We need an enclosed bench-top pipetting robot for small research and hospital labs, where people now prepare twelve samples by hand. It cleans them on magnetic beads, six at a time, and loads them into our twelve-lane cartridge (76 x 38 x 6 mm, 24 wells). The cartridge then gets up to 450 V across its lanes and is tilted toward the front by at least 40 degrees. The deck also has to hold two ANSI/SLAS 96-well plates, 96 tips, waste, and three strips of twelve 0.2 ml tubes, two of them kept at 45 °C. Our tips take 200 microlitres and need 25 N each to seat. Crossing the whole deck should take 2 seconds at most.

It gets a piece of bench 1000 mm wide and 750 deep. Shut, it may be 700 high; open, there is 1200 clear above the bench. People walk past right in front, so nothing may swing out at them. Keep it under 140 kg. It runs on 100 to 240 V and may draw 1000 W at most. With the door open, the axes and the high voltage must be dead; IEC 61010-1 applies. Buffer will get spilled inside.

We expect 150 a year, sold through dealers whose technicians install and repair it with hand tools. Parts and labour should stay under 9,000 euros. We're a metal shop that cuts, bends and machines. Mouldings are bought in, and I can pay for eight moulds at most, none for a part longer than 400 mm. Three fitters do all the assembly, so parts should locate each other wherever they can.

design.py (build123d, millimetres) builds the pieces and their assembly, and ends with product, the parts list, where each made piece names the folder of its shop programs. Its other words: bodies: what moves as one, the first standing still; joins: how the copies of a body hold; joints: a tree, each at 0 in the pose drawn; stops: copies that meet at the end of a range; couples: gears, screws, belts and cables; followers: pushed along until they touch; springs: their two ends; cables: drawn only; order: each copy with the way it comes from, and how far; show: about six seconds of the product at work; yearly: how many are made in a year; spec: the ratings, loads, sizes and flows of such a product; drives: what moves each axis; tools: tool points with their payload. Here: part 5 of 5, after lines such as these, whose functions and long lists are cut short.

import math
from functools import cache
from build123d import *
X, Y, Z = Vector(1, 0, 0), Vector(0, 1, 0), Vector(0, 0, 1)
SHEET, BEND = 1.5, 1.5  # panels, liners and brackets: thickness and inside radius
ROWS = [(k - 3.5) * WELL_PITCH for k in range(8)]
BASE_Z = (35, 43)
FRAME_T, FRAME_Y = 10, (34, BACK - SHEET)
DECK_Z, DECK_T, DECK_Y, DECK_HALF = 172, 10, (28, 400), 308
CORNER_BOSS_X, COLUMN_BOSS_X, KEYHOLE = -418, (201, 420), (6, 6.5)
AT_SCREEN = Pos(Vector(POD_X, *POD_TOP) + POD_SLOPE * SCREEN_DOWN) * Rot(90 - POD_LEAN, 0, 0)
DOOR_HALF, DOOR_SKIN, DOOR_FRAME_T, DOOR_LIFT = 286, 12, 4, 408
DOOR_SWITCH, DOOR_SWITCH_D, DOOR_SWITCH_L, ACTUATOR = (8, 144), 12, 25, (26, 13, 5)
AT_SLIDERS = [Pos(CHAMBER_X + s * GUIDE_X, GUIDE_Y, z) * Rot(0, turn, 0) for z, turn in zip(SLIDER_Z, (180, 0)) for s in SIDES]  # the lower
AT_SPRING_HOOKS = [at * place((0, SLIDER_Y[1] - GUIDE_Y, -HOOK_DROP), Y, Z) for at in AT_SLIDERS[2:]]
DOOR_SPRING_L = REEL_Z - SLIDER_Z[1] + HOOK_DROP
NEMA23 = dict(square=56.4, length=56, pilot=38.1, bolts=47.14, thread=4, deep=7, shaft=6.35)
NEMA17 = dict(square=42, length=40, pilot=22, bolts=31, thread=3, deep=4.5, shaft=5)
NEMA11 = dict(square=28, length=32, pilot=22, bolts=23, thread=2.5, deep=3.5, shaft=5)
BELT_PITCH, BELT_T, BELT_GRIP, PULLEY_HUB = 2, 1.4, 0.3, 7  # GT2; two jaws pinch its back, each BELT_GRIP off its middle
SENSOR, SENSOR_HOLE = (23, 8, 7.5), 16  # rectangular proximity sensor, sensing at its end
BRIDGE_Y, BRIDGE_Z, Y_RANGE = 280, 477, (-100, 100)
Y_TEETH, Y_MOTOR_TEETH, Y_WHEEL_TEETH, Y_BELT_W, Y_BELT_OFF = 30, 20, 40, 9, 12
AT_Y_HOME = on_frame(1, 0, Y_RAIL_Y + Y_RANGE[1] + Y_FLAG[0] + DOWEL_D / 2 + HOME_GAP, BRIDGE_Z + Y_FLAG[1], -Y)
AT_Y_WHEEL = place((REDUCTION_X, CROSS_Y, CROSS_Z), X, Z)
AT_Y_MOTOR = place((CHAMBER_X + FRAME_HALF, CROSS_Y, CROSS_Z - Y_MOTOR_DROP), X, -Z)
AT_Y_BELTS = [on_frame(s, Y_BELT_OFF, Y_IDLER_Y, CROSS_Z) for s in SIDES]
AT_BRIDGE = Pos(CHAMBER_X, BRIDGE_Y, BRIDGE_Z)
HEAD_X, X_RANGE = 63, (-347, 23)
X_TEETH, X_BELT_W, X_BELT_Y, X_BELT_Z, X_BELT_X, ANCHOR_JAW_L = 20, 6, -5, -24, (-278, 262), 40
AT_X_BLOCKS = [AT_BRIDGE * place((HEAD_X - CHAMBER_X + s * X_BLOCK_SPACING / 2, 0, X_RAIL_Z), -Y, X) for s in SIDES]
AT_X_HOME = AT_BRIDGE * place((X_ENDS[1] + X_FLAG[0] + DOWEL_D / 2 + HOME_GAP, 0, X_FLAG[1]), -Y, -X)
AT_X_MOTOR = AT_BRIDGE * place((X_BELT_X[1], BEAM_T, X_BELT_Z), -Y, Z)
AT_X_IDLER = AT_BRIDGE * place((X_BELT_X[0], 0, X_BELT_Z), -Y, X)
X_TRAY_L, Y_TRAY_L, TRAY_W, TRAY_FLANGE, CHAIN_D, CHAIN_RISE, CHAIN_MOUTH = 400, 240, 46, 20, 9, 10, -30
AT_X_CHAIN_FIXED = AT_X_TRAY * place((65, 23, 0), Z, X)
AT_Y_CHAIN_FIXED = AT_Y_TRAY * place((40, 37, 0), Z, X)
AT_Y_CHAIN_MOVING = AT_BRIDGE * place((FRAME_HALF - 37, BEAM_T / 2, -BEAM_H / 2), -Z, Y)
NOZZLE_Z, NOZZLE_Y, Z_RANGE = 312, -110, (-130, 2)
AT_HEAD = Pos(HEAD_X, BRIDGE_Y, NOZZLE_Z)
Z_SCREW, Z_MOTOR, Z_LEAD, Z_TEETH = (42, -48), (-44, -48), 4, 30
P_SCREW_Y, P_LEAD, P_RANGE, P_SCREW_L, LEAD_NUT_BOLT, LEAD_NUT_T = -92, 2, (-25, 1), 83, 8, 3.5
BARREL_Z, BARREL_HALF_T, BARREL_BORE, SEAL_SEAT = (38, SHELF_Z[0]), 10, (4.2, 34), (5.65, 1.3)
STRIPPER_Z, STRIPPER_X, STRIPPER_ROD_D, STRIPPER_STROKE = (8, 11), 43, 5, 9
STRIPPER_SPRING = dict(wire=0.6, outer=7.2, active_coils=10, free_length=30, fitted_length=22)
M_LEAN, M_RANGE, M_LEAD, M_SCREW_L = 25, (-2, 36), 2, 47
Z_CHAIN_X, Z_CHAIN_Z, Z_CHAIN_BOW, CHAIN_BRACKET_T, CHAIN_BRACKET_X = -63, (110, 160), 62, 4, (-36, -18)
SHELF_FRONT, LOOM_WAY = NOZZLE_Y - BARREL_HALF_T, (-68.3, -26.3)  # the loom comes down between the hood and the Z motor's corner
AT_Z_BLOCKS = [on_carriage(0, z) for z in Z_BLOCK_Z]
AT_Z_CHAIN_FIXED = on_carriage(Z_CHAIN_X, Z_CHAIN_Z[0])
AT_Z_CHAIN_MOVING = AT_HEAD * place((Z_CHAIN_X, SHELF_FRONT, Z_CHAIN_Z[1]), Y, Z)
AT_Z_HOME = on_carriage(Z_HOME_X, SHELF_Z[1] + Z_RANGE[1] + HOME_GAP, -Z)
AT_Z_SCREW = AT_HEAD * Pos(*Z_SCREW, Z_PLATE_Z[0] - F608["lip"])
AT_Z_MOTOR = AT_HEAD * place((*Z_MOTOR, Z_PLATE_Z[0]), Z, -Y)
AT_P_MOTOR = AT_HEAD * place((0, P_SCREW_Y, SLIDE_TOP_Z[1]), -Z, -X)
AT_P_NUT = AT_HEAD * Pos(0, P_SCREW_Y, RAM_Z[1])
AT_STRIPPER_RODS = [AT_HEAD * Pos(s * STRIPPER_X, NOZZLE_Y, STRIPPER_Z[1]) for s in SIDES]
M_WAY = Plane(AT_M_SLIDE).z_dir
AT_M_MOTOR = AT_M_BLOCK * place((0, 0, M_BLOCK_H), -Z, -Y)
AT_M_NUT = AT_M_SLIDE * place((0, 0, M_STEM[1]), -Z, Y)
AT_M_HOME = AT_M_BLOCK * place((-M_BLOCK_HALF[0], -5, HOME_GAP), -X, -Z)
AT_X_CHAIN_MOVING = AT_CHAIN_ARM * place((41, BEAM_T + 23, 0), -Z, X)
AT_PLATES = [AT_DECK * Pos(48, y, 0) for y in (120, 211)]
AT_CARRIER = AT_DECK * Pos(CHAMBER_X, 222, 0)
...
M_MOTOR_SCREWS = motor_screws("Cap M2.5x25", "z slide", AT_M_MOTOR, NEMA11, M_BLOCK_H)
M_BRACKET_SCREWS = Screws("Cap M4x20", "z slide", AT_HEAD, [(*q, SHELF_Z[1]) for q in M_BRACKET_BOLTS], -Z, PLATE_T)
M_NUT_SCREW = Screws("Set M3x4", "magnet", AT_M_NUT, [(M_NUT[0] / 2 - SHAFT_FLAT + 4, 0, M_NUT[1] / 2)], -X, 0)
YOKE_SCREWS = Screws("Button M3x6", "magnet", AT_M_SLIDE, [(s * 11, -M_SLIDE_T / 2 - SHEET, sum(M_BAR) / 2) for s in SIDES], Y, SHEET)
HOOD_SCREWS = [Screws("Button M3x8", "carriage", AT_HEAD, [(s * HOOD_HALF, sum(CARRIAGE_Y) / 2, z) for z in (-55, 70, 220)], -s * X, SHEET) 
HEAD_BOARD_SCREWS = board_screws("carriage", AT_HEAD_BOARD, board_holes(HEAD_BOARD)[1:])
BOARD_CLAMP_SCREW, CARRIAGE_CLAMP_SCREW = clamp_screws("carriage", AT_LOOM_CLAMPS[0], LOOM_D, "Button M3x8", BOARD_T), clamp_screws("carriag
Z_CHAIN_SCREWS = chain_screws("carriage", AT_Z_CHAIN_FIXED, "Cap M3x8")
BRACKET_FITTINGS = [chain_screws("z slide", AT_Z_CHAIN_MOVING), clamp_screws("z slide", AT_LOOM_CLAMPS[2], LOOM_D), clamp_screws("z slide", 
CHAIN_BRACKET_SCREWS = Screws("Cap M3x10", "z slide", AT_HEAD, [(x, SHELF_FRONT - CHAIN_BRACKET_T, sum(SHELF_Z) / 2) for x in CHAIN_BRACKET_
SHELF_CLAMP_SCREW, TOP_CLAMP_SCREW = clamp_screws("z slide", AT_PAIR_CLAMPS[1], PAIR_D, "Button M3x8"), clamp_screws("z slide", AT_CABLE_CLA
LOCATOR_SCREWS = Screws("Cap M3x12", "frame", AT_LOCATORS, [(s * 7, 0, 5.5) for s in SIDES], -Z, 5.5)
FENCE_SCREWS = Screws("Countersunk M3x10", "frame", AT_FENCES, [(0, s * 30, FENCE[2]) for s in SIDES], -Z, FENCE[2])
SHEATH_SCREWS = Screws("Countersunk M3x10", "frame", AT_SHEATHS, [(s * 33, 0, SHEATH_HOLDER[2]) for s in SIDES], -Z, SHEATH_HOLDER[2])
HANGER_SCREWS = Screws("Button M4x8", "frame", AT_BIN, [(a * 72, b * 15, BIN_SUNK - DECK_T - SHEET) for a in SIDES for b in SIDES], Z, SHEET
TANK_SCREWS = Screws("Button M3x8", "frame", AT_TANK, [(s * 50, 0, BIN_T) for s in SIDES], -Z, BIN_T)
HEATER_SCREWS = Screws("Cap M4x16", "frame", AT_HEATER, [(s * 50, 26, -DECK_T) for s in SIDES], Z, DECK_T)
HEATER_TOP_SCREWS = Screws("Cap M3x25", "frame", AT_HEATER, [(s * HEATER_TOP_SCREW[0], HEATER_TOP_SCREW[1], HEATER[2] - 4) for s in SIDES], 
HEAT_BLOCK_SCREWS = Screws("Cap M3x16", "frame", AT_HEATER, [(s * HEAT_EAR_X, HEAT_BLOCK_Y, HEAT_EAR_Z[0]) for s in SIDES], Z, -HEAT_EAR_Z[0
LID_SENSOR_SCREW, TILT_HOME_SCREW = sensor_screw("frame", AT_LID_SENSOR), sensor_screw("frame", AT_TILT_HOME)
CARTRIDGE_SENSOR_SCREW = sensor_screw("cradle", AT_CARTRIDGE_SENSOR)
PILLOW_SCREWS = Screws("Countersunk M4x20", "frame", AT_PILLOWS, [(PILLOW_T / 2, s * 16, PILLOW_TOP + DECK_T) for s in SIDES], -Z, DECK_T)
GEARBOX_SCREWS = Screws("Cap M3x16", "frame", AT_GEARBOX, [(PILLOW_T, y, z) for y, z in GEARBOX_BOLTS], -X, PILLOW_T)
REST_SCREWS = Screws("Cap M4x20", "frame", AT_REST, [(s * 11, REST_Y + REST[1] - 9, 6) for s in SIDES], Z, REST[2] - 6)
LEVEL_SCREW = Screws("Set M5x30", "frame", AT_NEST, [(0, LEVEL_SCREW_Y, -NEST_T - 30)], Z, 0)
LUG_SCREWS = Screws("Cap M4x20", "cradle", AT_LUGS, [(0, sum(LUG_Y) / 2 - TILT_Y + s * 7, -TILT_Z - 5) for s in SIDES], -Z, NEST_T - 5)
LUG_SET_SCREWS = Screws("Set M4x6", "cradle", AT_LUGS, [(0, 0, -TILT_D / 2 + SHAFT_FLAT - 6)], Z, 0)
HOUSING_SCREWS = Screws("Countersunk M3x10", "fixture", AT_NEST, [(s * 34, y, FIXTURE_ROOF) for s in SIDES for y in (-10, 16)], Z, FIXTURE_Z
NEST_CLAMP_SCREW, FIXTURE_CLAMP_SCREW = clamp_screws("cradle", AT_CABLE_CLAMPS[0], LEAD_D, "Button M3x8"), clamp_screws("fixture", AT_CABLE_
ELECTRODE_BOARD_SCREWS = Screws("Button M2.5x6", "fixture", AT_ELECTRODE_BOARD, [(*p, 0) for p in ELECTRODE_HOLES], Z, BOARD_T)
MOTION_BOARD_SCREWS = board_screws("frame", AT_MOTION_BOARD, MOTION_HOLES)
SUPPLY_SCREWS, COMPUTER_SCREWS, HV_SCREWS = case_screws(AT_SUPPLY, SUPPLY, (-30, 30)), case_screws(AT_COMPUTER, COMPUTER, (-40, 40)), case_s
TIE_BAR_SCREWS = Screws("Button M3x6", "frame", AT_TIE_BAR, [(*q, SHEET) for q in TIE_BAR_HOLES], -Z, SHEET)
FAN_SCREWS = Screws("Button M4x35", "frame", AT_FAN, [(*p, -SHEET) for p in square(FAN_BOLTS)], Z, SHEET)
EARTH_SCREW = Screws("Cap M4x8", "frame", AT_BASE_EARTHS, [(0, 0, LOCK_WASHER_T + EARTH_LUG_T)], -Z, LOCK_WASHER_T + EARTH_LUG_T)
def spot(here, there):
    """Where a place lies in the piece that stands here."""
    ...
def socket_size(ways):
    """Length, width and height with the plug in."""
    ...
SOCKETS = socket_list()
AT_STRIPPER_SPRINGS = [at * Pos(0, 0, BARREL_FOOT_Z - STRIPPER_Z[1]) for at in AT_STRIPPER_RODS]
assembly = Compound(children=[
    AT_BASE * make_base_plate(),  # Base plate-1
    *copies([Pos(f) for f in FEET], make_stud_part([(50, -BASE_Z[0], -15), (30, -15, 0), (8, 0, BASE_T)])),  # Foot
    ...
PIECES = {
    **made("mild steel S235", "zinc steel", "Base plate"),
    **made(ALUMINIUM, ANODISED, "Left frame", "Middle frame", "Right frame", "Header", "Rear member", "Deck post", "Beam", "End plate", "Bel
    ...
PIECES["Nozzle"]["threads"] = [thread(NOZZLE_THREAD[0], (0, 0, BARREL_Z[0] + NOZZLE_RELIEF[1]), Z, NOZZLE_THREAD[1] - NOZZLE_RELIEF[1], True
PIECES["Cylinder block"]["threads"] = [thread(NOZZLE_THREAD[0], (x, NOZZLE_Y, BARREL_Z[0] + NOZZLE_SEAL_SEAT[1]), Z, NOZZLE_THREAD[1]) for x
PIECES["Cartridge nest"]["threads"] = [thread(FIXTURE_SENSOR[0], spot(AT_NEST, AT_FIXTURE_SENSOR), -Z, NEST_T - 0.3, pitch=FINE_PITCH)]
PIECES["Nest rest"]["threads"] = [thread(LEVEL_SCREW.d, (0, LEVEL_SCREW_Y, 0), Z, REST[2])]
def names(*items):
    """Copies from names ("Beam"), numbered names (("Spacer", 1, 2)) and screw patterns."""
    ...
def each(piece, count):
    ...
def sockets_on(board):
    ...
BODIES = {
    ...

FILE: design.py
    "cradle": names("Cartridge nest", each("Tilt lug", 2), "Tilt shaft", "Tilt output", ("Spacer", 4, 5), ("Bearing inner ring", 3, 4), "Fixture spring", each("Hinge pin", 2), "Latch post",
                    "Thrust pin", "Cartridge", "Cartridge sensor", "Fixture sensor", "Sensor nut", ("Cable clamp", 1)),
    "fixture": names("Electrode fixture", "Fixture housing", ("Shoulder screw", 3, 4), each("Wave washer", 2), ("Cable clamp", 2), each("Board dowel", 2), "Electrode board",
                     each("Electrode", len(WELLS)), each("Eyelet", len(WELLS))),
    "latch": names("Latch"),
}
for pattern in FASTENINGS:
    BODIES[pattern.body] += pattern.copies


def joined(kind, piece, *items):
    return [[copy, piece if piece[-1].isdigit() else f"{piece}-1", kind] for copy in names(*items)]


BEARING_SEATS = [("Left frame-1", "Cross shaft-1"), ("Middle frame-1", "Cross shaft-1"), ("Pillow block-1", "Tilt shaft-1"), ("Pillow block-2", "Tilt shaft-1")]
JOINS = [
    *[[f"Bearing {ring} ring-{k + 1}", mate, "press"] for k, mates in enumerate(BEARING_SEATS) for ring, mate in zip(("outer", "inner"), mates)],
    *joined("press", "Z bearing plate", each("Z bearing outer ring", 2)), *joined("press", "Ball screw", each("Z bearing inner ring", 2)),
    *joined("glue", "Door panel", "Window"), *[[f"Ball bushing-{k}", f"Door slider-{k}", "press"] for k in (1, 2, 3, 4)],
    *joined("press", "Base plate", each("Dowel", 2), each("Diamond pin", 2)), *joined("press", "Left frame", ("Rail pin", 1, 2)), *joined("press", "Middle frame", ("Rail pin", 3, 4)),
    *joined("press", "End plate-1", ("Dowel", 3, 4), ("Bridge pin", 1, 2)), *joined("press", "End plate-2", ("Dowel", 5, 6), ("Bridge pin", 3, 4, 5)),
    *joined("press", "Carriage", each("Carriage pin", 2), each("Z rail pin", 2)), *joined("press", "Z bearing plate", ("Head dowel", 1, 2)), *joined("press", "Z slide", ("Head dowel", 3, 4)),
    *joined("press", "Shelf", each("Barrel dowel", 2), ("Slide dowel", 1, 2)), *joined("press", "Slide top", ("Slide dowel", 3, 4)), *joined("press", "Magnet bracket", each("Magnet bush", 2)),
    *joined("press", "Electrode fixture", each("Board dowel", 2)), *joined("press", "Cartridge nest", "Thrust pin"),
    *joined("glue", "Screen pod", "Bezel", "Screen rim"),  # on adhesive film, which peels off to bare the screen's screws
    *joined("press", "Y chain tray", each("Clinch nut", 2)), *joined("press", "X chain tray", ("Clinch nut", *range(3, 9))), *joined("press", "Chain arm", ("Clinch nut", *range(9, 15))),
    *[[f"Earth stud-{k + 1}", panel, "press"] for k, panel in enumerate(("Side panel-1", "Side panel-2", "Top panel-1", "Rear panel-1"))],
    *joined("glue", "Magnet yoke", each("Magnet", 6)), *joined("glue", "Heater housing", ("Magnet", 7)), *joined("glue", "Heat block", "Heating mat"),
    *joined("press", "Deck", each("Plate pin", 2), each("Plate key", 2), each("Carrier pin", 2)), *joined("press", "Heater housing", each("Strip key", 2)),
    *joined("press", "Ram", each("Ram bush", 2)), *joined("snap", "Rear panel", "Mains inlet"),
    *[[f"Eyelet-{k + 1}", f"Electrode-{k + 1}", "crimp"] for k in range(len(WELLS))],
    *joined("solder", "Electrode board", each("Eyelet", len(WELLS))), *[[name, f"{board}-1", "solder"] for board, _, name, *_ in SOCKETS],
    *joined("rests", "Deck", "Tip carrier", each("Reagent plate", 2)), *joined("rests", "Bin hanger", "Waste bin"),
    *joined("rests", "Waste bin", "Container lid"),  # it hooks into the notches of the bin's rim
    *joined("rests", "Heat block", each("Tube strip", 2)), *joined("rests", "Heater housing", ("Tube strip", 3)), *joined("rests", "Cartridge nest", "Cartridge"),
]


def joint(name, kind, on, at, axis, travel=None, moves=None, **more):
    return {"name": name, "type": kind, "on": on, "moves": moves or name, "at": list(at.position), "axis": list(axis), **({"range": list(travel)} if travel else {}), **more}


JOINTS = [
    joint("y", "slide", "frame", AT_BRIDGE, Y, Y_RANGE, "bridge"),
    joint("x", "slide", "bridge", AT_X_BLOCKS[0], X, X_RANGE, "carriage"),
    joint("z", "slide", "carriage", AT_Z_BLOCKS[0], Z, Z_RANGE, "z slide"),  # the controller keeps the last few millimetres for seating tips
    joint("pistons", "slide", "z slide", AT_P_NUT, Z, P_RANGE, "ram"),  # 0 to -16 meters 200 microlitres, the rest strips the tips; a stroke starts by taking up the play
    joint("stripper", "slide", "z slide", AT_STRIPPER_RODS[0], Z, (-STRIPPER_STROKE, 0)),
    joint("magnet", "slide", "z slide", AT_M_NUT, -M_WAY, M_RANGE),  # it stays drawn up while tips are picked up or stripped
    joint("tilt", "hinge", "frame", AT_TILT, X, TILT_RANGE, "cradle"),
    # The balancers carry 62 of the door's 65 N. Shut, two catches add 24 N, so that it stays down even if they are a tenth too strong; at the top two add 40 N, too little on the side whose balancer fails.
    joint("door", "slide", "frame", AT_SLIDERS[0], Z, (0, DOOR_LIFT), holds_by=["Catch plate-1", "Shut catch-1"]),
    joint("tube lid", "hinge", "frame", AT_LID_PIVOTS[0], -X, (0, LID_OPEN)),  # a magnet keeps it shut; open, it leans back past its centre
    joint("fixture", "hinge", "cradle", AT_NEST * Pos(0, *FIXTURE_HINGE), -X, (0, FIXTURE_OPEN), after={"latch": LATCH_STROKE}),
    joint("latch", "slide", "fixture", AT_LATCH_SCREWS[0], X, (0, LATCH_STROKE), holds_by=["Wave washer-1", "Latch-1"]),
    joint("cross shaft", "hinge", "frame", AT_Y_WHEEL, X),
    joint("y rotor", "hinge", "frame", AT_Y_MOTOR, X),
    joint("left idler", "hinge", "frame", AT_Y_BELTS[0], X),
    joint("right idler", "hinge", "frame", AT_Y_BELTS[1], X),
    joint("x rotor", "hinge", "bridge", AT_X_MOTOR, -Y),
    joint("x idler", "hinge", "bridge", AT_X_IDLER, -Y),
    joint("z screw", "hinge", "carriage", AT_Z_SCREW, Z),
    joint("z rotor", "hinge", "carriage", AT_Z_MOTOR, Z),
    joint("piston screw", "hinge", "z slide", AT_P_MOTOR, Z),
    joint("magnet screw", "hinge", "z slide", AT_M_MOTOR, -M_WAY),
]
STOPS = [{"joint": name, "at": at, "between": list(pair)} for name, at, *pair in (
    ("y", Y_RANGE[0], "End plate-1", "Long stop pin-1"), ("y", Y_RANGE[1], "End plate-1", "Long stop pin-2"), ("x", X_RANGE[0], "Carriage pin-1", "Stop pin-1"), ("x", X_RANGE[1], "Carriage pin-1", "Stop pin-2"),
    ("z", Z_RANGE[0], "Shelf-1", "Stop pin-3"), ("z", Z_RANGE[1], "Slide top-1", "Stop pin-4"), ("pistons", P_RANGE[0], "Ram bush-1", "Pillar clip-1"), ("pistons", P_RANGE[1], "Ram bush-1", "Pillar clip-2"),
    ("stripper", 0, "Stripper-1", "Nozzle-1"), ("magnet", M_RANGE[0], "Magnet slide-1", "Magnet bracket-1"), ("magnet", M_RANGE[1], "Magnet guide-1", "Magnet bush-1"),
    ("tilt", 0, "Cartridge nest-1", LEVEL_SCREW.copies[0]),
    ("door", 0, "Catch plate-1", "Shut catch-1"), ("door", DOOR_LIFT, "Catch plate-3", "Door catch-1"), ("tube lid", 0, "Tube lid-1", "Magnet-7"), ("tube lid", LID_OPEN, "Tube lid-1", "Heater housing-1"),
    ("latch", 0, "Latch-1", "Latch post-1"), ("latch", LATCH_STROKE, "Latch-1", "Shoulder screw-3"),
    ("fixture", 0, "Electrode fixture-1", "Cartridge nest-1"), ("fixture", FIXTURE_OPEN, "Electrode fixture-1", "Cartridge nest-1"))]

COUPLES = [
    {"follows": "cross shaft", "drive": "y", "ratio": -360 / (Y_TEETH * BELT_PITCH), "between": ["Y pulley-1", "Belt jaw-1"], "belt": "Y belt-1"},
    {"follows": "y rotor", "drive": "cross shaft", "ratio": Y_WHEEL_TEETH / Y_MOTOR_TEETH, "between": ["Y motor pulley-1", "Reduction pulley-1"], "belt": "Reduction belt-1"},
    {"follows": "left idler", "drive": "cross shaft", "between": ["Y idler wheel-1", "Y pulley-1"], "belt": "Y belt-1"},
    {"follows": "right idler", "drive": "cross shaft", "between": ["Y idler wheel-2", "Y pulley-2"], "belt": "Y belt-2"},
    {"follows": "x rotor", "drive": "x", "ratio": 360 / (X_TEETH * BELT_PITCH), "between": ["X pulley-1", "Belt anchor-1"], "belt": "X belt-1"},
    {"follows": "x idler", "drive": "x rotor", "between": ["X idler wheel-1", "X pulley-1"], "belt": "X belt-1"},
    {"follows": "z screw", "drive": "z", "ratio": -360 / Z_LEAD, "between": ["Ball screw-1", "Ball nut-1"], "unit": True},
    {"follows": "z rotor", "drive": "z screw", "between": ["Z motor pulley-1", "Z screw pulley-1"], "belt": "Z belt-1"},
    {"follows": "piston screw", "drive": "pistons", "ratio": -360 / P_LEAD, "between": ["Piston screw-1", "Piston nut-1"], "unit": True},
    {"follows": "magnet screw", "drive": "magnet", "ratio": -360 / M_LEAD, "between": ["Magnet screw-1", "Magnet nut-1"], "unit": True},
]
# Running torque is about 0.6 of holding; belts and the ball screw pass 0.9 of it, lead screws and the worm 0.35.
# Z stalls at about 420 N, under a third of its bearings' static rating; its driver turns the current down and reports a stall when the tips feel for labware.
DRIVES = [
    {"joint": "y", "by": ["Y motor-1", "Y rotor-1"], "rated": 110, "peak": 180, "speed": 200},
    {"joint": "x", "by": ["X motor-1", "X rotor-1"], "rated": 42, "peak": 70, "speed": 250},
    {"joint": "z", "by": ["Z motor-1", "Z rotor-1"], "rated": 250, "peak": 400, "speed": 60, "brake": True},
    {"joint": "pistons", "by": ["Piston motor-1", "Piston screw-1"], "rated": 150, "peak": 280, "speed": 15},
    {"joint": "magnet", "by": ["Magnet motor-1", "Magnet screw-1"], "rated": 30, "peak": 60, "speed": 30},
    {"joint": "tilt", "by": ["Tilt gear motor-1", "Tilt output-1"], "rated": 1.5, "peak": 3, "speed": 15},
]


def put(way, travel, *items):
    return {"put": names(*items), "from": list(way), "travel": travel}


def first(*items):
    return {"put": names(*items)}


def along(moves, *items):
    return {"put": names(*items), "path": [list(move) for move in moves]}


def drive(*patterns, clear=8):
    """Steps that drive screws along their own axes."""
    ways = {}
    for s in patterns:
        for copy, seat in zip(s.copies, s.seats):
            ways.setdefault((tuple(round(v, 4) + 0.0 for v in Plane(seat).z_dir), s.length), []).append(copy)
    return [{"put": found, "from": list(way), "travel": length + clear} for (way, length), found in ways.items()]


def group(name, steps, way, travel):
    return [{"group": name, "steps": steps}, {"put": [f"@{name}"], "from": list(way), "travel": travel}]


def keyed_cover(name, steps, level, travel):
    """A cover of the column takes its studs aside, comes in from the front and slides into the keyholes."""
    return [{"group": name, "steps": steps + drive(COLUMN_STUDS[level])}, {"put": [f"@{name}"], "path": [list(X * KEYHOLE[0]), list(-Y * travel)]}]


def wound(*items):
    return {"put": names(*items), "in_place": "wound"}


def opened(*items):
    return {"put": names(*items), "in_place": "opened"}


def earth_steps(k):
    """The stud, washer, lug and nut on the inside of a panel."""
    way, number = Plane(AT_PANEL_EARTHS[k]).z_dir, len(AT_BASE_EARTHS) + k + 1
    return [put(-way, 12, ("Earth stud", k + 1)), put(way, 12, ("Toothed washer", number)), put(way, 12, ("Earth lug", number)), put(way, 12, ("Earth nut", k + 1))]


def board_group(board, way):
    return group(board.lower(), [first(board), {"put": sockets_on(board), "from": list(way), "travel": 12}], way, 30)


def bearing(k, way, name="Bearing"):
    return put(way, 12, (f"{name} outer ring", k), (f"{name} inner ring", k))


HEATER_STEPS = [
    first("Heater housing"), put(Z, 12, each("Strip key", 2), ("Magnet", 7)), put(-Z, 10, each("Insulating spacer", 2)), put(-Z, 40, "Heat block"), *drive(HEAT_BLOCK_SCREWS),
    put(-Z, 10, "Heating mat"), put(-Y, 15, ("Proximity sensor", 7)), *drive(LID_SENSOR_SCREW)]
LID_STEPS = [put(Z, 25, each("Tube strip", 3)), put(Z, 25, "Tube lid"), put(-X, 12, ("Shoulder screw", 1)), put(X, 12, ("Shoulder screw", 2))]
# The electrodes are soldered in a jig, a plate on the board's two dowel holes that holds each wire's end in a hole of 0.6.
ELECTRODE_STEPS = [step for k in range(1, len(WELLS) + 1) for step in group(f"electrode {k}", [first(("Electrode", k)), put(Z, 5, ("Eyelet", k))], -Z, 10)]
FIXTURE_STEPS = [
    first("Electrode fixture"), put(Z, 15, "Fixture housing"), *drive(HOUSING_SCREWS), put(-Z, 10, each("Board dowel", 2)),
    *group("electrodes", [first("Electrode board"), *ELECTRODE_STEPS], -Z, 15), put(-Z, 10, ("Cable clamp", 2)), *drive(ELECTRODE_BOARD_SCREWS, FIXTURE_CLAMP_SCREW)]
CRADLE_STEPS = [
    first("Cartridge nest"), put(-Z, 15, each("Tilt lug", 2), "Cartridge sensor"), put(Z, 20, "Fixture spring", "Thrust pin", "Latch post", ("Cable clamp", 1)), put(Z, 15, "Cartridge"),
    put(-Z, 20, "Fixture sensor"), put(-Z, 15, "Sensor nut"), *drive(LUG_SCREWS, CARTRIDGE_SENSOR_SCREW, NEST_CLAMP_SCREW), *group("fixture", FIXTURE_STEPS, Z, 30),
    put(-X, 20, ("Hinge pin", 1)), put(X, 20, ("Hinge pin", 2)), along([X * LATCH_STROKE, -Y * 30], "Latch"), put(-Y, 8, each("Wave washer", 2)), put(-Y, 12, ("Shoulder screw", 3, 4))]
# The tilt shaft is pressed in while a tube can still back the bearing's inner ring; the gear motor then slides on to its flat.
TILT_STEPS = [
    first(("Pillow block", 1)), bearing(3, X), put(X, 50, "Tilt shaft"), put(-X, 40, "Tilt gear motor", "Tilt output"), *drive(GEARBOX_SCREWS), put(X, 130, ("Spacer", 4)),
    *group("cradle", CRADLE_STEPS, X, 125), *drive(LUG_SET_SCREWS), put(X, 25, ("Spacer", 5)), *group("right pillow", [first(("Pillow block", 2)), bearing(4, -X)], X, 20)]
REST_STEPS = [first("Nest rest"), put(X, 15, ("Proximity sensor", 6)), *drive(TILT_HOME_SCREW)]
DECK_STEPS = [
    first("Deck"), put(Z, 28, each("Plate pin", 2), each("Plate key", 2), each("Carrier pin", 2), each("Locator", len(AT_LOCATORS)), each("Plate fence", 2), "Sheath holder"), put(-Z, 15, "Bin hanger"),
    *drive(LOCATOR_SCREWS, FENCE_SCREWS, SHEATH_SCREWS, HANGER_SCREWS), *group("heater", HEATER_STEPS, Z, 25), *drive(HEATER_SCREWS, HEATER_TOP_SCREWS), *LID_STEPS,
    *group("tilt unit", TILT_STEPS, -Z, 70), *drive(PILLOW_SCREWS), *group("nest rest", REST_STEPS, -Z, 15), *drive(REST_SCREWS, LEVEL_SCREW), put(-Z, 15, "Level nut")]
BRIDGE_STEPS = [
    first("Beam"), *group("left end", [first(("End plate", 1)), put(-X, 28, ("Dowel", 3, 4), ("Bridge pin", 1, 2))], -X, 15),
    *group("right end", [first(("End plate", 2)), put(X, 28, ("Dowel", 5, 6), ("Bridge pin", 3, 4, 5))], X, 15), *drive(*BEAM_SCREWS), put(-Y, 15, "X rail"), *drive(X_RAIL_SCREWS),
    put(-Y, 15, ("Stop pin", 1, 2), ("Proximity sensor", 2)), *drive(X_HOME_SCREW), put(-Z, 15, ("Chain end", 2)), *drive(Y_CHAIN_BRIDGE_SCREWS)]
X_TRAY_STEPS = [
    first("X chain tray"), put(-Z, 8, ("Clinch nut", *range(3, 9))), put(Z, 20, ("Chain end", 3), ("Standoff", 11, 12, 13, 14)), *drive(X_CHAIN_SCREWS), *board_group("Bridge board", Z), *drive(BRIDGE_BOARD_SCREWS)]
# What would stand before the screws of the Y blocks goes on after them.
X_DRIVE_STEPS = [
    put(-X, 470, ("X block", 2)), put(-X, 420, ("X block", 1)), put(-Y, 15, "X idler stud", "X idler wheel"),
    *group("x motor", [first("X motor", "X rotor"), put(-Y, 25, "X pulley"), *drive(X_PULLEY_SCREW)], Y, 30), *drive(X_MOTOR_SCREWS), wound("X belt"),
    put(-Y, 20, "Belt anchor"), put(-Z, 15, "Anchor jaw"), *drive(X_JAW_SCREWS), *group("x tray", X_TRAY_STEPS, Y, 15), *drive(X_TRAY_SCREWS)]
RAM_STEPS = [first("Ram"), put(Z, 25, each("Ram bush", 2)), put(Z, 80, each("Piston", 6)), put(-Y, 15, "Piston comb"), *drive(COMB_SCREWS)]
P_DRIVE_STEPS = [first("Slide top"), put(Z, 90, "Piston motor", "Piston screw", "Piston nut"), *drive(P_MOTOR_SCREWS), put(-Z, 8, ("Cable clamp", 3)), *drive(TOP_CLAMP_SCREW),
                 *group("ram", RAM_STEPS, -Z, 50), *drive(P_NUT_SCREWS)]
# Each nozzle's seal is slipped over a fitting cone into the relief behind the thread before the nozzle is screwed in.
NOZZLE_STEPS = [step for k in range(1, 7) for step in group(f"nozzle {k}", [first(("Nozzle", k)), put(Z, 18, ("Nozzle seal", k))], -Z, 18)]
PIPETTOR_STEPS = [
    first("Cylinder block"), put(Z, 8, each("Piston seal", 6)), *NOZZLE_STEPS, put(Z, 70, each("Stripper spring", 2)),
    *group("shelf", [first("Shelf"), put(Z, 20, each("Barrel dowel", 2)), put(Z, 15, each("Pillar", 2)), put(-Z, 10, ("Pair clamp", 2)), *drive(PILLAR_SCREWS[0], SHELF_CLAMP_SCREW)], Z, 15), *drive(BARREL_SCREWS),
    put(-Z, 15, "Stripper"), put(-Z, 8, each("Nozzle O-ring", 6)), put(Z, 120, each("Stripper rod", 2)), *drive(STRIPPER_SCREWS), put(-Y, 16, each("Stripper clip", 2)),
    put(-X, 12, ("Pillar clip", 1, 3)), *group("piston drive", P_DRIVE_STEPS, Z, 105), put(-X, 12, ("Pillar clip", 2, 4)), *drive(PILLAR_SCREWS[1])]
Z_DRIVE_STEPS = [
    first("Z bearing plate"), put(-Z, 20, ("Head dowel", 1, 2)), bearing(1, -Z, "Z bearing"), put(Z, 12, "Bearing spacer"), bearing(2, Z, "Z bearing"),
    *group("z motor", [first("Z motor", "Z rotor"), put(Z, 25, "Z motor pulley"), *drive(Z_PINION_SCREW)], -Z, 35), *drive(Z_MOTOR_SCREWS)]
MAGNET_STEPS = [
    first("Magnet bracket"), put(-M_WAY, 27, each("Magnet bush", 2)), along([M_WAY * 3, M_WAY.cross(X) * 5.8, M_WAY * 60], "Magnet motor", "Magnet screw", "Magnet nut"), *drive(M_MOTOR_SCREWS),
    put(-X, 15, ("Proximity sensor", 5)), *drive(M_HOME_SCREW),
    *group("magnet bar", [first("Magnet slide"), put(-Y, 12, "Magnet yoke"), *drive(YOKE_SCREWS), put(-Y, 8, each("Magnet", 6))], -M_WAY, 45), put(M_WAY, 75, each("Magnet guide", 2)), *drive(M_NUT_SCREW)]
CARRIAGE_STEPS = [
    first("Carriage"), put(Y, 22, each("Carriage pin", 2)), put(-Y, 15, each("Z rail pin", 2)), put(-Y, 15, "Z rail"), *drive(Z_RAIL_SCREWS), put(Z, 100, ("Z block", 1)), put(Z, 60, ("Z block", 2)),
    put(-Y, 15, ("Stop pin", 3, 4), ("Proximity sensor", 3), ("Chain end", 5), ("Loom clamp", 2)), *drive(Z_HOME_SCREW, Z_CHAIN_SCREWS, CARRIAGE_CLAMP_SCREW)]
CHAIN_BRACKET_STEPS = [first("Z chain bracket"), put(Y, 15, ("Chain end", 6), ("Loom clamp", 3)), put(-Y, 15, ("Pair clamp", 1)), *drive(*BRACKET_FITTINGS)]
HEAD_STEPS = [
    *group("carriage", CARRIAGE_STEPS, -Y, 60), *drive(X_BLOCK_SCREWS, ANCHOR_SCREWS), *group("z slide", [first("Z slide"), put(-Y, 20, ("Head dowel", 3, 4))], -Y, 20), *drive(Z_BLOCK_SCREWS),
    put(-Y, 15, ("Proximity sensor", 4)), *drive(P_HOME_SCREW), *group("pipettor", PIPETTOR_STEPS, -Y, 40), put(-Z, 160, ("Slide dowel", 1, 2)), put(Z, 20, ("Slide dowel", 3, 4)),
    *drive(SLIDE_SCREWS[0], clear=160), *drive(SLIDE_SCREWS[1]), *group("chain bracket", CHAIN_BRACKET_STEPS, -Y, 25), *drive(CHAIN_BRACKET_SCREWS),
    *group("magnet", MAGNET_STEPS, -Z, 110), *drive(M_BRACKET_SCREWS, clear=100), put(Z, 170, "Ball screw", "Ball nut"), *drive(BALL_NUT_SCREWS),
    *group("z drive", Z_DRIVE_STEPS, Z, 90), put(Z, 35, ("Spacer", 3)), put(Z, 30, "Z screw pulley"), put(Z, 15, "Lock nut"), *drive(Z_PULLEY_SCREW), wound("Z belt"),
    *group("chain arm", [first("Chain arm"), put(Z, 8, ("Clinch nut", 9, 10)), put(-Z, 8, ("Clinch nut", *range(11, 15))), put(-Z, 15, ("Chain end", 4)),
                         *drive(X_CHAIN_HEAD_SCREWS), put(Z, 15, ("Standoff", 7, 8, 9, 10))], Z, 25), *drive(Z_PLATE_SCREWS),
    *board_group("Head board", Z), put(Z, 15, ("Loom clamp", 1)), *drive(HEAD_BOARD_SCREWS, BOARD_CLAMP_SCREW), put(-Y, 140, "Hood"), *drive(*HOOD_SCREWS)]


def y_side(k, inward):
    """The rail, blocks, buffers and idler on one frame."""
    return [put(inward, 15, ("Rail pin", 2 * k + 1, 2 * k + 2)), put(inward, 15, ("Y rail", k + 1)), *drive(Y_RAIL_SCREWS[k]), put(-Y, 215, ("Y block", 2 * k + 2)), put(-Y, 155, ("Y block", 2 * k + 1)),
            put(inward, 15, ("Long stop pin", 2 * k + 1, 2 * k + 2), ("Idler plate", k + 1)), *drive(IDLER_PLATE_SCREWS[k]), put(inward, 15, ("Y idler stud", k + 1), ("Y idler wheel", k + 1)), bearing(k + 1, inward)]


CROSS_SHAFT_STEPS = [first("Cross shaft"), put(-X, 40, ("Y pulley", 1)), put(X, 60, ("Y pulley", 2)), put(-X, 20, ("Spacer", 1)), put(X, 45, ("Spacer", 2))]
DOOR_STEPS = [
    first("Door frame"), *[step for k in (1, 2, 3, 4) for step in group(f"slider {k}", [first(("Door slider", k)), put(Plane(AT_SLIDERS[k - 1]).z_dir, 32, ("Ball bushing", k))], Y, 15)], put(Y, 15, "Door magnet"),
    *drive(SLIDER_SCREWS, ACTUATOR_SCREWS), put(-Z, 12, ("Catch plate", 1, 2)), put(Z, 12, ("Catch plate", 3, 4)), put(Y, 12, ("Shoulder screw", 5, 6)),
    put(-Y, 20, "Door panel", "Door band", "Door apron"), *drive(*SKIN_SCREWS.values()),
    put(-Y, 10, "Window"), put(-Z, 12, "Door grip"), *drive(GRIP_SCREWS)]
SCREEN_OUT = Plane(AT_SCREEN).z_dir
POD_STEPS = [first("Screen pod"), put(Y, 160, "Touch screen"), *drive(SCREEN_SCREWS), put(SCREEN_OUT, 10, "Bezel"), put(SCREEN_OUT, 12, "Screen rim")]
REAR_STEPS = [
    first("Rear panel"), *earth_steps(3), put(-Y, 15, "Fan"), *drive(FAN_SCREWS), put(-Y, 15, each("Fan nut", 4)), put(Y, 40, "Mains inlet")]
Y_TRAY_STEPS = [first("Y chain tray"), put(-Z, 8, each("Clinch nut", 2)), put(Z, 20, ("Chain end", 1)), *drive(Y_CHAIN_SCREWS)]
# The base plate lies on trestles until posts and frames are screwed to it from below; all else is screwed on from above or from the sides.
# Header and rear member close the frame before the bridge goes in, so that its shims are chosen for the rails' final gauge.
ORDER = [
    first("Base plate"), put(Z, 20, each("Deck post", 6), each("Shut catch", 2)), *drive(POST_SCREWS),
    *group("left side", [first("Left frame"), *y_side(0, X)], Z, 20), put(-Z, 22, ("Dowel", 1), ("Diamond pin", 1)), *drive(FRAME_SCREWS[0]), *group("deck", DECK_STEPS, Z, 80), *drive(DECK_SCREWS),
    *group("cross shaft", CROSS_SHAFT_STEPS, X, 20),
    *group("right side", [first("Middle frame"), *y_side(1, -X), put(-X, 15, ("Proximity sensor", 1)), *drive(Y_HOME_SCREW), opened(each("Frame grommet", 3))], X, 45),
    put(-Z, 22, ("Dowel", 2), ("Diamond pin", 2)), *drive(FRAME_SCREWS[1]),
    *group("header", [first("Header"), put(-Z, 12, each("Door catch", 2)), put(Y, 15, each("Door balancer", 2)), *drive(BALANCER_SCREWS)], Z, 90), put(Z, 30, "Rear member"), *drive(*MEMBER_SCREWS),
    put(X, 25, "Reduction pulley"), *drive(Y_PULLEY_SCREWS),
    *group("y motor", [first("Y motor", "Y rotor"), put(X, 25, "Y motor pulley"), *drive(Y_PINION_SCREW)], -X, 30), *drive(Y_MOTOR_SCREWS), wound("Reduction belt", each("Y belt", 2)),
    *group("bridge", BRIDGE_STEPS, Z, 200), along([-Y * 104, X * 60], ("Bridge shim", 1)), along([-Y * 104, -X * 60], ("Bridge shim", 2)), *drive(*Y_BLOCK_SCREWS),
    along([-Y * 70, X * 60], ("Belt jaw", 1)), along([-Y * 70, -X * 60], ("Belt jaw", 3)),
    along([-Z * 3, -Y * 70, X * 60], ("Belt jaw", 2)), along([-Z * 3, -Y * 70, -X * 60], ("Belt jaw", 4)), *drive(JAW_SCREWS, clear=25),
    *group("y tray", Y_TRAY_STEPS, -X, 15), *drive(Y_TRAY_SCREWS), *X_DRIVE_STEPS, *HEAD_STEPS,
    put(Z, 470, "Back liner"), *drive(BACK_LINER_TOP_SCREWS, BACK_LINER_FOOT_SCREWS), put(X, 15, each("Standoff", 6)), *board_group("Motion board", X), *drive(MOTION_BOARD_SCREWS),
    put(X, 15, each("Tall standoff", 2)), put(X, 10, "Tie bar"), *drive(TIE_BAR_SCREWS), put(X, 20, "Electrode supply"), *drive(HV_SCREWS),
    put(Z, 20, "Right frame"), *drive(FRAME_SCREWS[2]), put(-Z, 20, each("Foot", 4)),
    put(-Y, 420, "Left liner", "Right liner"), *drive(*LINER_FOOT_SCREWS, *LINER_FRONT_SCREWS), put(-Y, 8, "Liner grommet"),
    put(-Y, 40, "Upper corner", "Corner band", "Lower corner"), *keyed_cover("column cover", [first("Column cover")], "upper", 40), *keyed_cover("chin", [first("Pod chin")], "lower", 40),
    *keyed_cover("pod", POD_STEPS, "band", 110), *drive(*CORNER_SCREWS.values(), *COLUMN_SCREWS.values(), clear=42),
    put(Z, 20, "Power supply", "Computer", each("Toothed washer", 4)), put(Z, 20, each("Earth lug", 4)), *drive(SUPPLY_SCREWS, COMPUTER_SCREWS, EARTH_SCREW),
    *group("sill", [first("Sill"), put(-Y, 30, "Door switch"), put(Y, 30, "Switch nut")], -Y, 35), *drive(SILL_SCREWS),
    put(Z, 22, "Tip carrier", each("Reagent plate", 2)), put(Z, 55, "Waste bin"), *group("container", [first("Liquid container"), put(Z, 15, "Container lid"), *drive(TANK_SCREWS)], Z, 40),
    *group("door", DOOR_STEPS, -Y, 90), put(Z, 600, each("Door guide", 2)),
    wound(each("Door spring", 2)),  # each is drawn off its reel and hooked on
    *group("rear panel", REAR_STEPS, Y, 45), *drive(REAR_SCREWS),
    *group("left panel", [first(("Side panel", 1)), *earth_steps(0)], -X, 15), *group("right panel", [first(("Side panel", 2)), *earth_steps(1)], X, 15),
    *group("top panel", [first("Top panel"), *earth_steps(2)], Z, 40), *drive(*SIDE_PANEL_SCREWS, *TOP_SCREWS),
]

# Rails, all behind the fused and switched mains inlet (100 to 240 V):
#   24 V, 8.4 A  power supply -> computer (1.3 A; it feeds the touch screen) and motion board J1 (fused at 5 A)
#   24 V drives  the same, through two force-guided relays K1 and K2 in series, each on a contact of its own in the coded door switch (J3), and the soft start Q4: drivers, brake and
#                electrode supply die when the door opens. The controller reads the door and the relays' break contacts, and won't start if one has stuck. There is no stop button.
#                Resettable fuses of 0.5 A guard the thin cores: F2 to bridge and head, F4 to the electrode supply, F3 to the door switch, the fan and the frame's sensors.
#   5 V, 0.1 A   regulator U2 on the motion board -> controller U1 and the drivers' logic
#                A motor that is turned by hand feeds the 24 V drives rail: the brake chopper (U3, Q5, R34) holds it under 26.4 V, and D8 keeps it from the electrode supply.
# Loads, each with its driver or input and the way to it (motor currents are peaks; the drivers of X, Y and Z are TMC2209, the others A4988):
#   Y motor 1.5 A: driver A5, J12                  tilt motor 1.2 A: driver A6, J9
#   X motor 1.5 A: driver A4, J11 -> Y chain -> bridge board J3
#   Z motor 1.2 A (its driver takes its current from the controller and reports its load), piston motor 1.2 A, magnet motor 0.7 A: drivers A1, A2, A3, J11 -> Y chain -> X chain -> head board J2, and J7, J4 -> Z chain
#   Z brake 0.17 A: switch Q2, the same way -> head board J3
#   home sensors: Y J13, tilt J4; X bridge board J4; Z head board J8; pistons, magnet head board J6, J5 -> Z chain
#   cartridge, fixture and lid sensors: J5, J6, J7       heating mat 1.25 A, on cores of 0.33 mm2 (AWG 22), and its thermistor: switch Q1, J8
#   electrode supply: J10, set from 0 to 500 V by the controller, its output straight to the electrode board       fan: J14       computer: J2, by a USB to 5 V serial lead
# The X and Y chains carry fine-stranded 0.14 mm2 cores in a braided sleeve, 24 to the bridge and 18 to the head; the Z chain carries the four leads of the slide, which bend at 13 diameters.
def lead(d, *runs, finish="black rubber"):
    """A cable along straight runs on named bodies, each corner rounded to three diameters or more."""
    route = [(body, Vector(point)) for body, *points in runs for point in points]
    ways = [(b[1] - a[1]).normalized() for a, b in zip(route, route[1:])]
    through = [[route[0][0], list(route[0][1]), list(ways[0])]]
    for (body, corner), before, after in zip(route[1:], ways, ways[1:]):
        run = 3.2 * d * math.tan(math.radians(before.get_angle(after)) / 2)
        through += [[body, list(corner - before * run), list(before)], [body, list(corner + after * run), list(after)]] if run > 0.01 else [[body, list(corner), list(before)]]
    return {"d": d, "finish": finish, "through": through + [[route[-1][0], list(route[-1][1]), list(ways[-1])]]}


def at(where, *points):
    return [(where * Pos(*point)).position for point in points]


def plug(board, reference, lift=0):
    return next((where * Pos(0, 0, socket_size(ways)[2] + lift)).position for on, ref, _, where, ways in SOCKETS if (on, ref) == (board, reference))


def from_board(reference, lane, level):
    """Out of a motion board socket, and up or down a lane in the column to that height."""
    start = plug("Motion board", reference)
    return [start, Vector(lane, start.Y, start.Z), Vector(lane, start.Y, level)]


def under_deck(reference, level, x):
    way = from_board(reference, AT_TIE_BAR.position.X + SHEET + 2, level)
    return way + [Vector(x, way[0].Y, level)]


def tail(sensor, *lengths):
    return at(sensor, *[(-SENSOR[0] - length, 0, SENSOR[2] / 2) for length in lengths])


def motor_plug(where, motor, *lengths, brake=False):
    return at(where, *[(motor["square"] / 2 + 5 + length, 0, 5 - motor["length"] - 8 * brake) for length in lengths])


def chain(fixed, moving, spare):
    """A cable chain's bow between its two end brackets."""
    ends = [(body, *at(where, (CHAIN_MOUTH, 0, CHAIN_RISE)), Plane(where).x_dir) for body, where in (fixed, moving)]
    along = ends[0][2]
    bow = (ends[0][1].dot(along) + ends[1][1].dot(along) - spare) / 2
    turns = [point + along * (bow - point.dot(along)) for _, point, _ in ends]
    return {"d": CHAIN_D, "finish": "black plastic", "through": [[ends[0][0], list(ends[0][1]), list(-along)], [ends[0][0], list(turns[0]), list(-along)],
                                                                  [ends[0][0], list(turns[1]), list(along)], [ends[1][0], list(ends[1][1]), list(along)]]}


def hanging_chain(fixed, moving, bow):
    (down, low), (up, high) = [(mouth, Vector(mouth.X, mouth.Y, NOZZLE_Z + bow)) for where in (fixed, moving) for mouth in at(where, (CHAIN_MOUTH, 0, CHAIN_RISE))]
    return spliced(lead(CHAIN_D, ("carriage", down, low), finish="black plastic"), lead(CHAIN_D, ("z slide", high, up)))


def spliced(start, end):
    """One cable of two, with a free bow between them."""
    return {**start, "through": start["through"] + end["through"]}


def clamped(clamp, d, *places):
    """Points on the line through a cable clamp, each that far along it."""
    return at(clamp, *[(0, y, d / 2 + CLAMP_WALL) for y in places])


def in_loom(middle, across, out):
    """A lead's corners beside those of a loom's middle: across along x."""
    ways = [Vector(0, (b - a).Y, (b - a).Z).normalized() for a, b in zip(middle, middle[1:])]
    return [q + X * across + X.cross(before + after) * (out / (1 + before.dot(after))) for q, before, after in zip(middle, ways[:1] + ways, ways + ways[-1:])]


def z_lead(reference, d, lift, lies, rise, *onward):
    """From the head board through two clamps, the Z chain and a third clamp, that far up out of it, and on to its motor or sensor."""
    board = clamped(AT_LOOM_CLAMPS[0], LOOM_D, 19, -5)
    corner = Vector(HEAD_X + LOOM_WAY[0], BRIDGE_Y + LOOM_WAY[1], board[0].Z)
    fixed, moving = [at(end, (8, 0, CHAIN_RISE), (Z_CHAIN_BOW - z, 0, CHAIN_RISE)) for end, z in zip((AT_Z_CHAIN_FIXED, AT_Z_CHAIN_MOVING), Z_CHAIN_Z)]
    down = in_loom([*board, corner, corner - Z * 85, *clamped(AT_LOOM_CLAMPS[1], LOOM_D, 10, -6), *fixed], *lies)
    up = in_loom([*moving[::-1], *clamped(AT_LOOM_CLAMPS[2], LOOM_D, 5, -rise)], *lies)
    top = plug("Head board", reference, lift)
    return spliced(lead(d, ("carriage", plug("Head board", reference), top, Vector(HEAD_X - 36, down[0].Y - lies[0], top.Z), Vector(down[0].X, down[0].Y - lies[0], down[0].Z), *down[1:])),
                   lead(d, ("z slide", *up, *onward)))


def to_magnet(rise, out):
    """Down the front of the chain's bracket and back under the shelf, through two clamps."""
    front, under = AT_PAIR_CLAMPS
    top = spot(front, AT_LOOM_CLAMPS[2]).Y + rise
    return in_loom([*clamped(front, PAIR_D, top, -10), *clamped(under, PAIR_D, spot(under, front).Y + PAIR_D / 2 + CLAMP_WALL, -6)], 0, out)


def head(*points):
    return at(AT_HEAD, *points)

def off_head_board(reference, y):
    """Up out of a head board socket, and along the head to that y."""
    start = plug("Head board", reference)
    return [start, start + Z * 14, Vector(start.X, BRIDGE_Y + y, start.Z + 14)]


def beside(points, x):
    """The same points, led up to from that x on the head."""
    return [Vector(HEAD_X + x, points[0].Y, points[0].Z), *points]


def over_bridge_board(reference, lift, *places):
    """Up out of a bridge board socket, and at that height through those (x, y)."""
    top = plug("Bridge board", reference, lift)
    return [plug("Bridge board", reference), top, *[Vector(*q, top.Z) for q in places]]


def fan_wire(aside, finish):
    start, *way = from_board("J14", 294, 450)
    corners = at(Pos(aside, aside, aside), *way, (300, 520, 450))
    return lead(1.5, ("frame", start + (Y + Z) * aside, *corners, (corners[-1].X, FRAME_Y[1] - FAN[1], corners[-1].Z)), finish=finish)


def earth(*points):
    return lead(2.5, ("frame", *points), finish="#8fb52a plastic")


def lug(where, *lengths):
    return at(where, *[(16 + length, 0, 2.5) for length in lengths])


CABLES = [
    # mains, earth and 24 V
    lead(7, ("frame", (340, 533, 130), (340, 505, 130), (340, 505, 60), (340, 472.5, 60))),
    earth((348, 533, 115), (348, 520, 115), *lug(AT_BASE_EARTHS[0], 32, 0)),
    earth((348, 533, 145), (348, 518, 145), *at(AT_PANEL_EARTHS[3], (45, 0, 45.5)), *lug(AT_PANEL_EARTHS[3], 29, 0)),
    *[earth(*lug(panel, 0, 16), *at(panel, (32, 0, 23.5)), *lug(base, 22, 0)) for panel, base in zip(AT_PANEL_EARTHS[:2], AT_BASE_EARTHS[1:3])],
    earth(*lug(AT_PANEL_EARTHS[2], 0, 14), *lug(AT_BASE_EARTHS[3], 24, 0)),
    lead(5, ("frame", *from_board("J1", 303, 165), (303, 233, 165), (300, 233, 60), (300, 257.5, 60))),
    lead(4, ("frame", (390, 257.5, 60), (390, 225, 60))),
    # computer, screen and fan
    lead(3, ("frame", *from_board("J2", 320, BASE_Z[1] + COMPUTER[2]))),
    lead(5, ("frame", (330, 75, 80), (330, 55, 80), (330, 55, 150), (POD_HOLE[0], 55, 175), (POD_HOLE[0], 55, POD_HOLE[1]), (POD_HOLE[0], -10, POD_HOLE[1]), *at(AT_SCREEN, (0, -5, -14)))),
    fan_wire(-0.6, "black plastic"), fan_wire(0.6, "red plastic"),
    # under the deck
    lead(3.5, ("frame", *under_deck("J3", 100, DOOR_SWITCH[0]), (DOOR_SWITCH[0], 75, 100), (DOOR_SWITCH[0], 75, DOOR_SWITCH[1]), (DOOR_SWITCH[0], DECK_Y[0] - SHEET + DOOR_SWITCH_L, DOOR_SWITCH[1]))),
    lead(2.5, ("frame", *under_deck("J4", 96, -205), *tail(AT_TILT_HOME, 44, 0))),
    # the cradle's leads bend under its shaft
    lead(2.5, ("frame", *under_deck("J5", 92, -259), (-259, 68, 92), (-259, 68, 120)), ("cradle", *at(AT_NEST, (0, -62, -48), (0, -8, -48), (0, -8, -19.75)), *tail(AT_CARTRIDGE_SENSOR, 0))),
    lead(2, ("frame", *under_deck("J6", 104, -287), (-287, 68, 104), (-287, 68, 122)), ("cradle", *at(AT_NEST, (-28, -62, -48), (-28, -44, -46)), *at(AT_FIXTURE_SENSOR, (0, 0, -FIXTURE_SENSOR[1] - 18), (0, 0, -FIXTURE_SENSOR[1])))),
    lead(2.5, ("frame", *under_deck("J7", 108, -189), (-189, 204.25, 120), *tail(AT_LID_SENSOR, 25, 0))),
    lead(3.5, ("frame", *under_deck("J8", 112, -247), *at(AT_HEATER, (0, HEAT_BLOCK_Y, -35), (0, HEAT_BLOCK_Y, HEAT_EAR_Z[0] - 6)))),
    lead(4, ("frame", *under_deck("J9", 117, -342), *at(AT_GEARBOX, (-GEARBOX_L / 2, 65, -21)))),
    # to the electrode supply, in the column
    lead(3.5, ("frame", *from_board("J10", 293, 140), (293, 400, 140), *at(AT_HV, (20, -110, 15), (20, -25, 15)))),
    # the electrode lead plugs into its supply and goes under the deck; between its clamps on nest and fixture it lies along their hinge
    lead(LEAD_D, ("frame", *at(AT_HV, (-15, -25, 15), (-15, -150, 15), (-104, -150, 15)), (-275, 276, 100), (-275, 276, 58), (-275, 68, 58), (-275, 68, 120)),
         ("cradle", *at(AT_NEST, (-16, -62, -52), (*NEST_CABLE_WAY, -52)), *clamped(AT_CABLE_CLAMPS[0], LEAD_D, -12, 6)),
         ("fixture", *clamped(AT_CABLE_CLAMPS[1], LEAD_D, -18, 10)), finish="red plastic"),
    # Y axis
    lead(4, ("frame", *from_board("J12", 310, 350), (310, MOTOR_HOLE[0], 350), (310, *MOTOR_HOLE), (188.5, *MOTOR_HOLE), *motor_plug(AT_Y_MOTOR, NEMA23, 0))),
    lead(2.5, ("frame", *from_board("J13", 290, HOME_HOLE[1]), (290, *HOME_HOLE), *tail(AT_Y_HOME, 50.5, 0))),
    # trunk to the bridge, and on to the head
    lead(7, ("frame", *from_board("J11", 302, TRUNK_HOLE[1]), (302, *TRUNK_HOLE), *at(AT_Y_CHAIN_FIXED, (55, 0, CHAIN_RISE), (CHAIN_MOUTH, 0, CHAIN_RISE)))),
    chain(("frame", AT_Y_CHAIN_FIXED), ("bridge", AT_Y_CHAIN_MOVING), 105),
    lead(7, ("bridge", *at(AT_Y_CHAIN_MOVING, (CHAIN_MOUTH, 0, CHAIN_RISE), (39.5, 0, CHAIN_RISE), (39.5, 0, -78)), (120, 327, 510), *over_bridge_board("J1", 22.5, (70, 327))[::-1]), finish="white plastic"),
    lead(6, ("bridge", *over_bridge_board("J2", 19.3, (-55, 318)), *at(AT_X_CHAIN_FIXED, (30, 0, CHAIN_RISE), (CHAIN_MOUTH, 0, CHAIN_RISE))), finish="white plastic"),
    chain(("bridge", AT_X_CHAIN_FIXED), ("carriage", AT_X_CHAIN_MOVING), 220),
    lead(4, ("bridge", *over_bridge_board("J3", 14, (60, 310)), (100, 316, 494), *motor_plug(AT_X_MOTOR, NEMA17, 15, 0))),
    lead(2.5, ("bridge", *over_bridge_board("J4", 8.6, (60, 302), (182, 302)), (182, 302, 534), (182, 276.25, 534), *tail(AT_X_HOME, 8.5, 0))),
    lead(6, ("carriage", *at(AT_X_CHAIN_MOVING, (CHAIN_MOUTH, 0, CHAIN_RISE), (38, 0, CHAIN_RISE), (38, 0, -50)), plug("Head board", "J1", 19.3), plug("Head board", "J1"))),
    # on the head
    lead(3.5, ("carriage", *off_head_board("J2", -70), *head((-50, -86, 276), (-47, -86, 185)), *motor_plug(AT_Z_MOTOR, NEMA17, 0, brake=True))),
    lead(2.5, ("carriage", *off_head_board("J3", -78), *head((-32, -78, 255), (-56, -78, 235), (-56, -78, 165), (-50, -66, 165)))),
    lead(2.5, ("carriage", plug("Head board", "J8"), plug("Head board", "J8", 12), *head((-60.5, 25, 275), (-60.5, -24.3, 275), (-60.5, -24.3, 160)), *tail(AT_Z_HOME, 14, 0))),
    # through the Z chain: magnet motor and sensor, piston sensor and motor
    hanging_chain(AT_Z_CHAIN_FIXED, AT_Z_CHAIN_MOVING, Z_CHAIN_BOW),
    z_lead("J4", 3, 10, (-1.25, 1.5), 19, *to_magnet(19, -1.25), *beside(motor_plug(AT_M_MOTOR, NEMA11, 10, 0), -49.5)),
    z_lead("J5", 2.5, 14, (1.5, 1.25), 15, *to_magnet(15, 1.5), *head((-49.5, -63.7, 108)), *beside(tail(AT_M_HOME, 10, 0), -49.5)),
    z_lead("J6", 2.5, 17.5, (1.5, -1.25), 15, *clamped(AT_CABLE_CLAMPS[2], LEAD_D, -14, 12), *head((-18, -49, 195), (-4, -49, 195))),
    z_lead("J7", 3, 21, (-1.25, -1.5), 40, *motor_plug(AT_P_MOTOR, NEMA17, 12, 0)),
]


def over(at, x=0, y=0):
    """The X and Y settings that bring the middle of the nozzle row over a place on the deck."""
    return {"x": round(at.position.X + x - HEAD_X, 1), "y": round(at.position.Y + y - BRIDGE_Y - NOZZLE_Y, 1)}


def move(seconds, **joints):
    return {"move": joints, "seconds": seconds}


SHOW = [
    move(1, door=DOOR_LIFT),
    move(0.8, **over(AT_CARRIER, -27, ROWS[0]), pistons=-16), move(0.6, z=-122), move(0.5, z=0),
    move(0.8, **over(AT_HEATER, -27, HEAT_ROWS[0])), move(0.5, z=-85), move(0.4, pistons=0), move(0.5, z=0),
    move(1, **over(AT_PLATES[0], -27, ROWS[4])), move(0.5, z=-90), move(0.5, magnet=M_RANGE[1]), move(0.4, pistons=-16), move(0.3, z=-70),
    move(0.3, **over(AT_PLATES[0], -27, ROWS[3])), move(0.3, z=-90), move(0.5, magnet=0, pistons=0), move(0.3, pistons=-16), move(0.5, z=0),
    move(0.8, **over(AT_BIN, 0, -12)), move(0.3, pistons=P_RANGE[0]), move(0.8, x=0, y=0, pistons=0),
    move(0.7, tilt=TILT_RANGE[1]), move(0.7, tilt=0), move(1, door=0),
]

product = {
    "name": "Sample preparation liquid handler",
    "yearly": 150,
    "pieces": PIECES,
    "bodies": BODIES,
    "joins": JOINS,
    "joints": JOINTS,
    "stops": STOPS,
    "couples": COUPLES,
    "drives": DRIVES,
    "followers": [{"joint": "stripper", "between": ["Stripper rod-1", "Ram-1"], "toward": 1}],
    "springs": [*[{"copy": f"Stripper spring-{k + 1}", "from": ["z slide", list(at.position)], "to": ["stripper", list(at.position + Z * STRIPPER_SPRING["fitted_length"])]} for k, at in enumerate(AT_STRIPPER_SPRINGS)],
                *[{"copy": f"Door spring-{k + 1}", "from": ["frame", list(at.position + Z * DOOR_SPRING_L)], "to": ["door", list(at.position)]} for k, at in enumerate(AT_SPRING_HOOKS)],
                {"copy": "Fixture spring-1", "from": ["cradle", list(AT_FIXTURE_SPRING.position)], "to": ["fixture", list(AT_FIXTURE_SPRING.position + Z * FIXTURE_SPRING["fitted_length"])]}],
    "tools": [{"on": "Cylinder block-1", "at": [HEAD_X, BRIDGE_Y + NOZZLE_Y, NOZZLE_Z], "payload_kg": 0.02}],
    "cables": CABLES,
    "order": ORDER,
    "show": SHOW,
    "spec": {"size": [890, 670, 630], "grams": 120000, "volts": 230, "watts": 1000, "hot": {"Heating mat-1": 50},
             "loads": [{"on": "Cylinder block-1", "newtons": 150, "way": [0, 0, 1], "at": [HEAD_X, BRIDGE_Y + NOZZLE_Y, NOZZLE_Z + BARREL_Z[0]]}]},
}
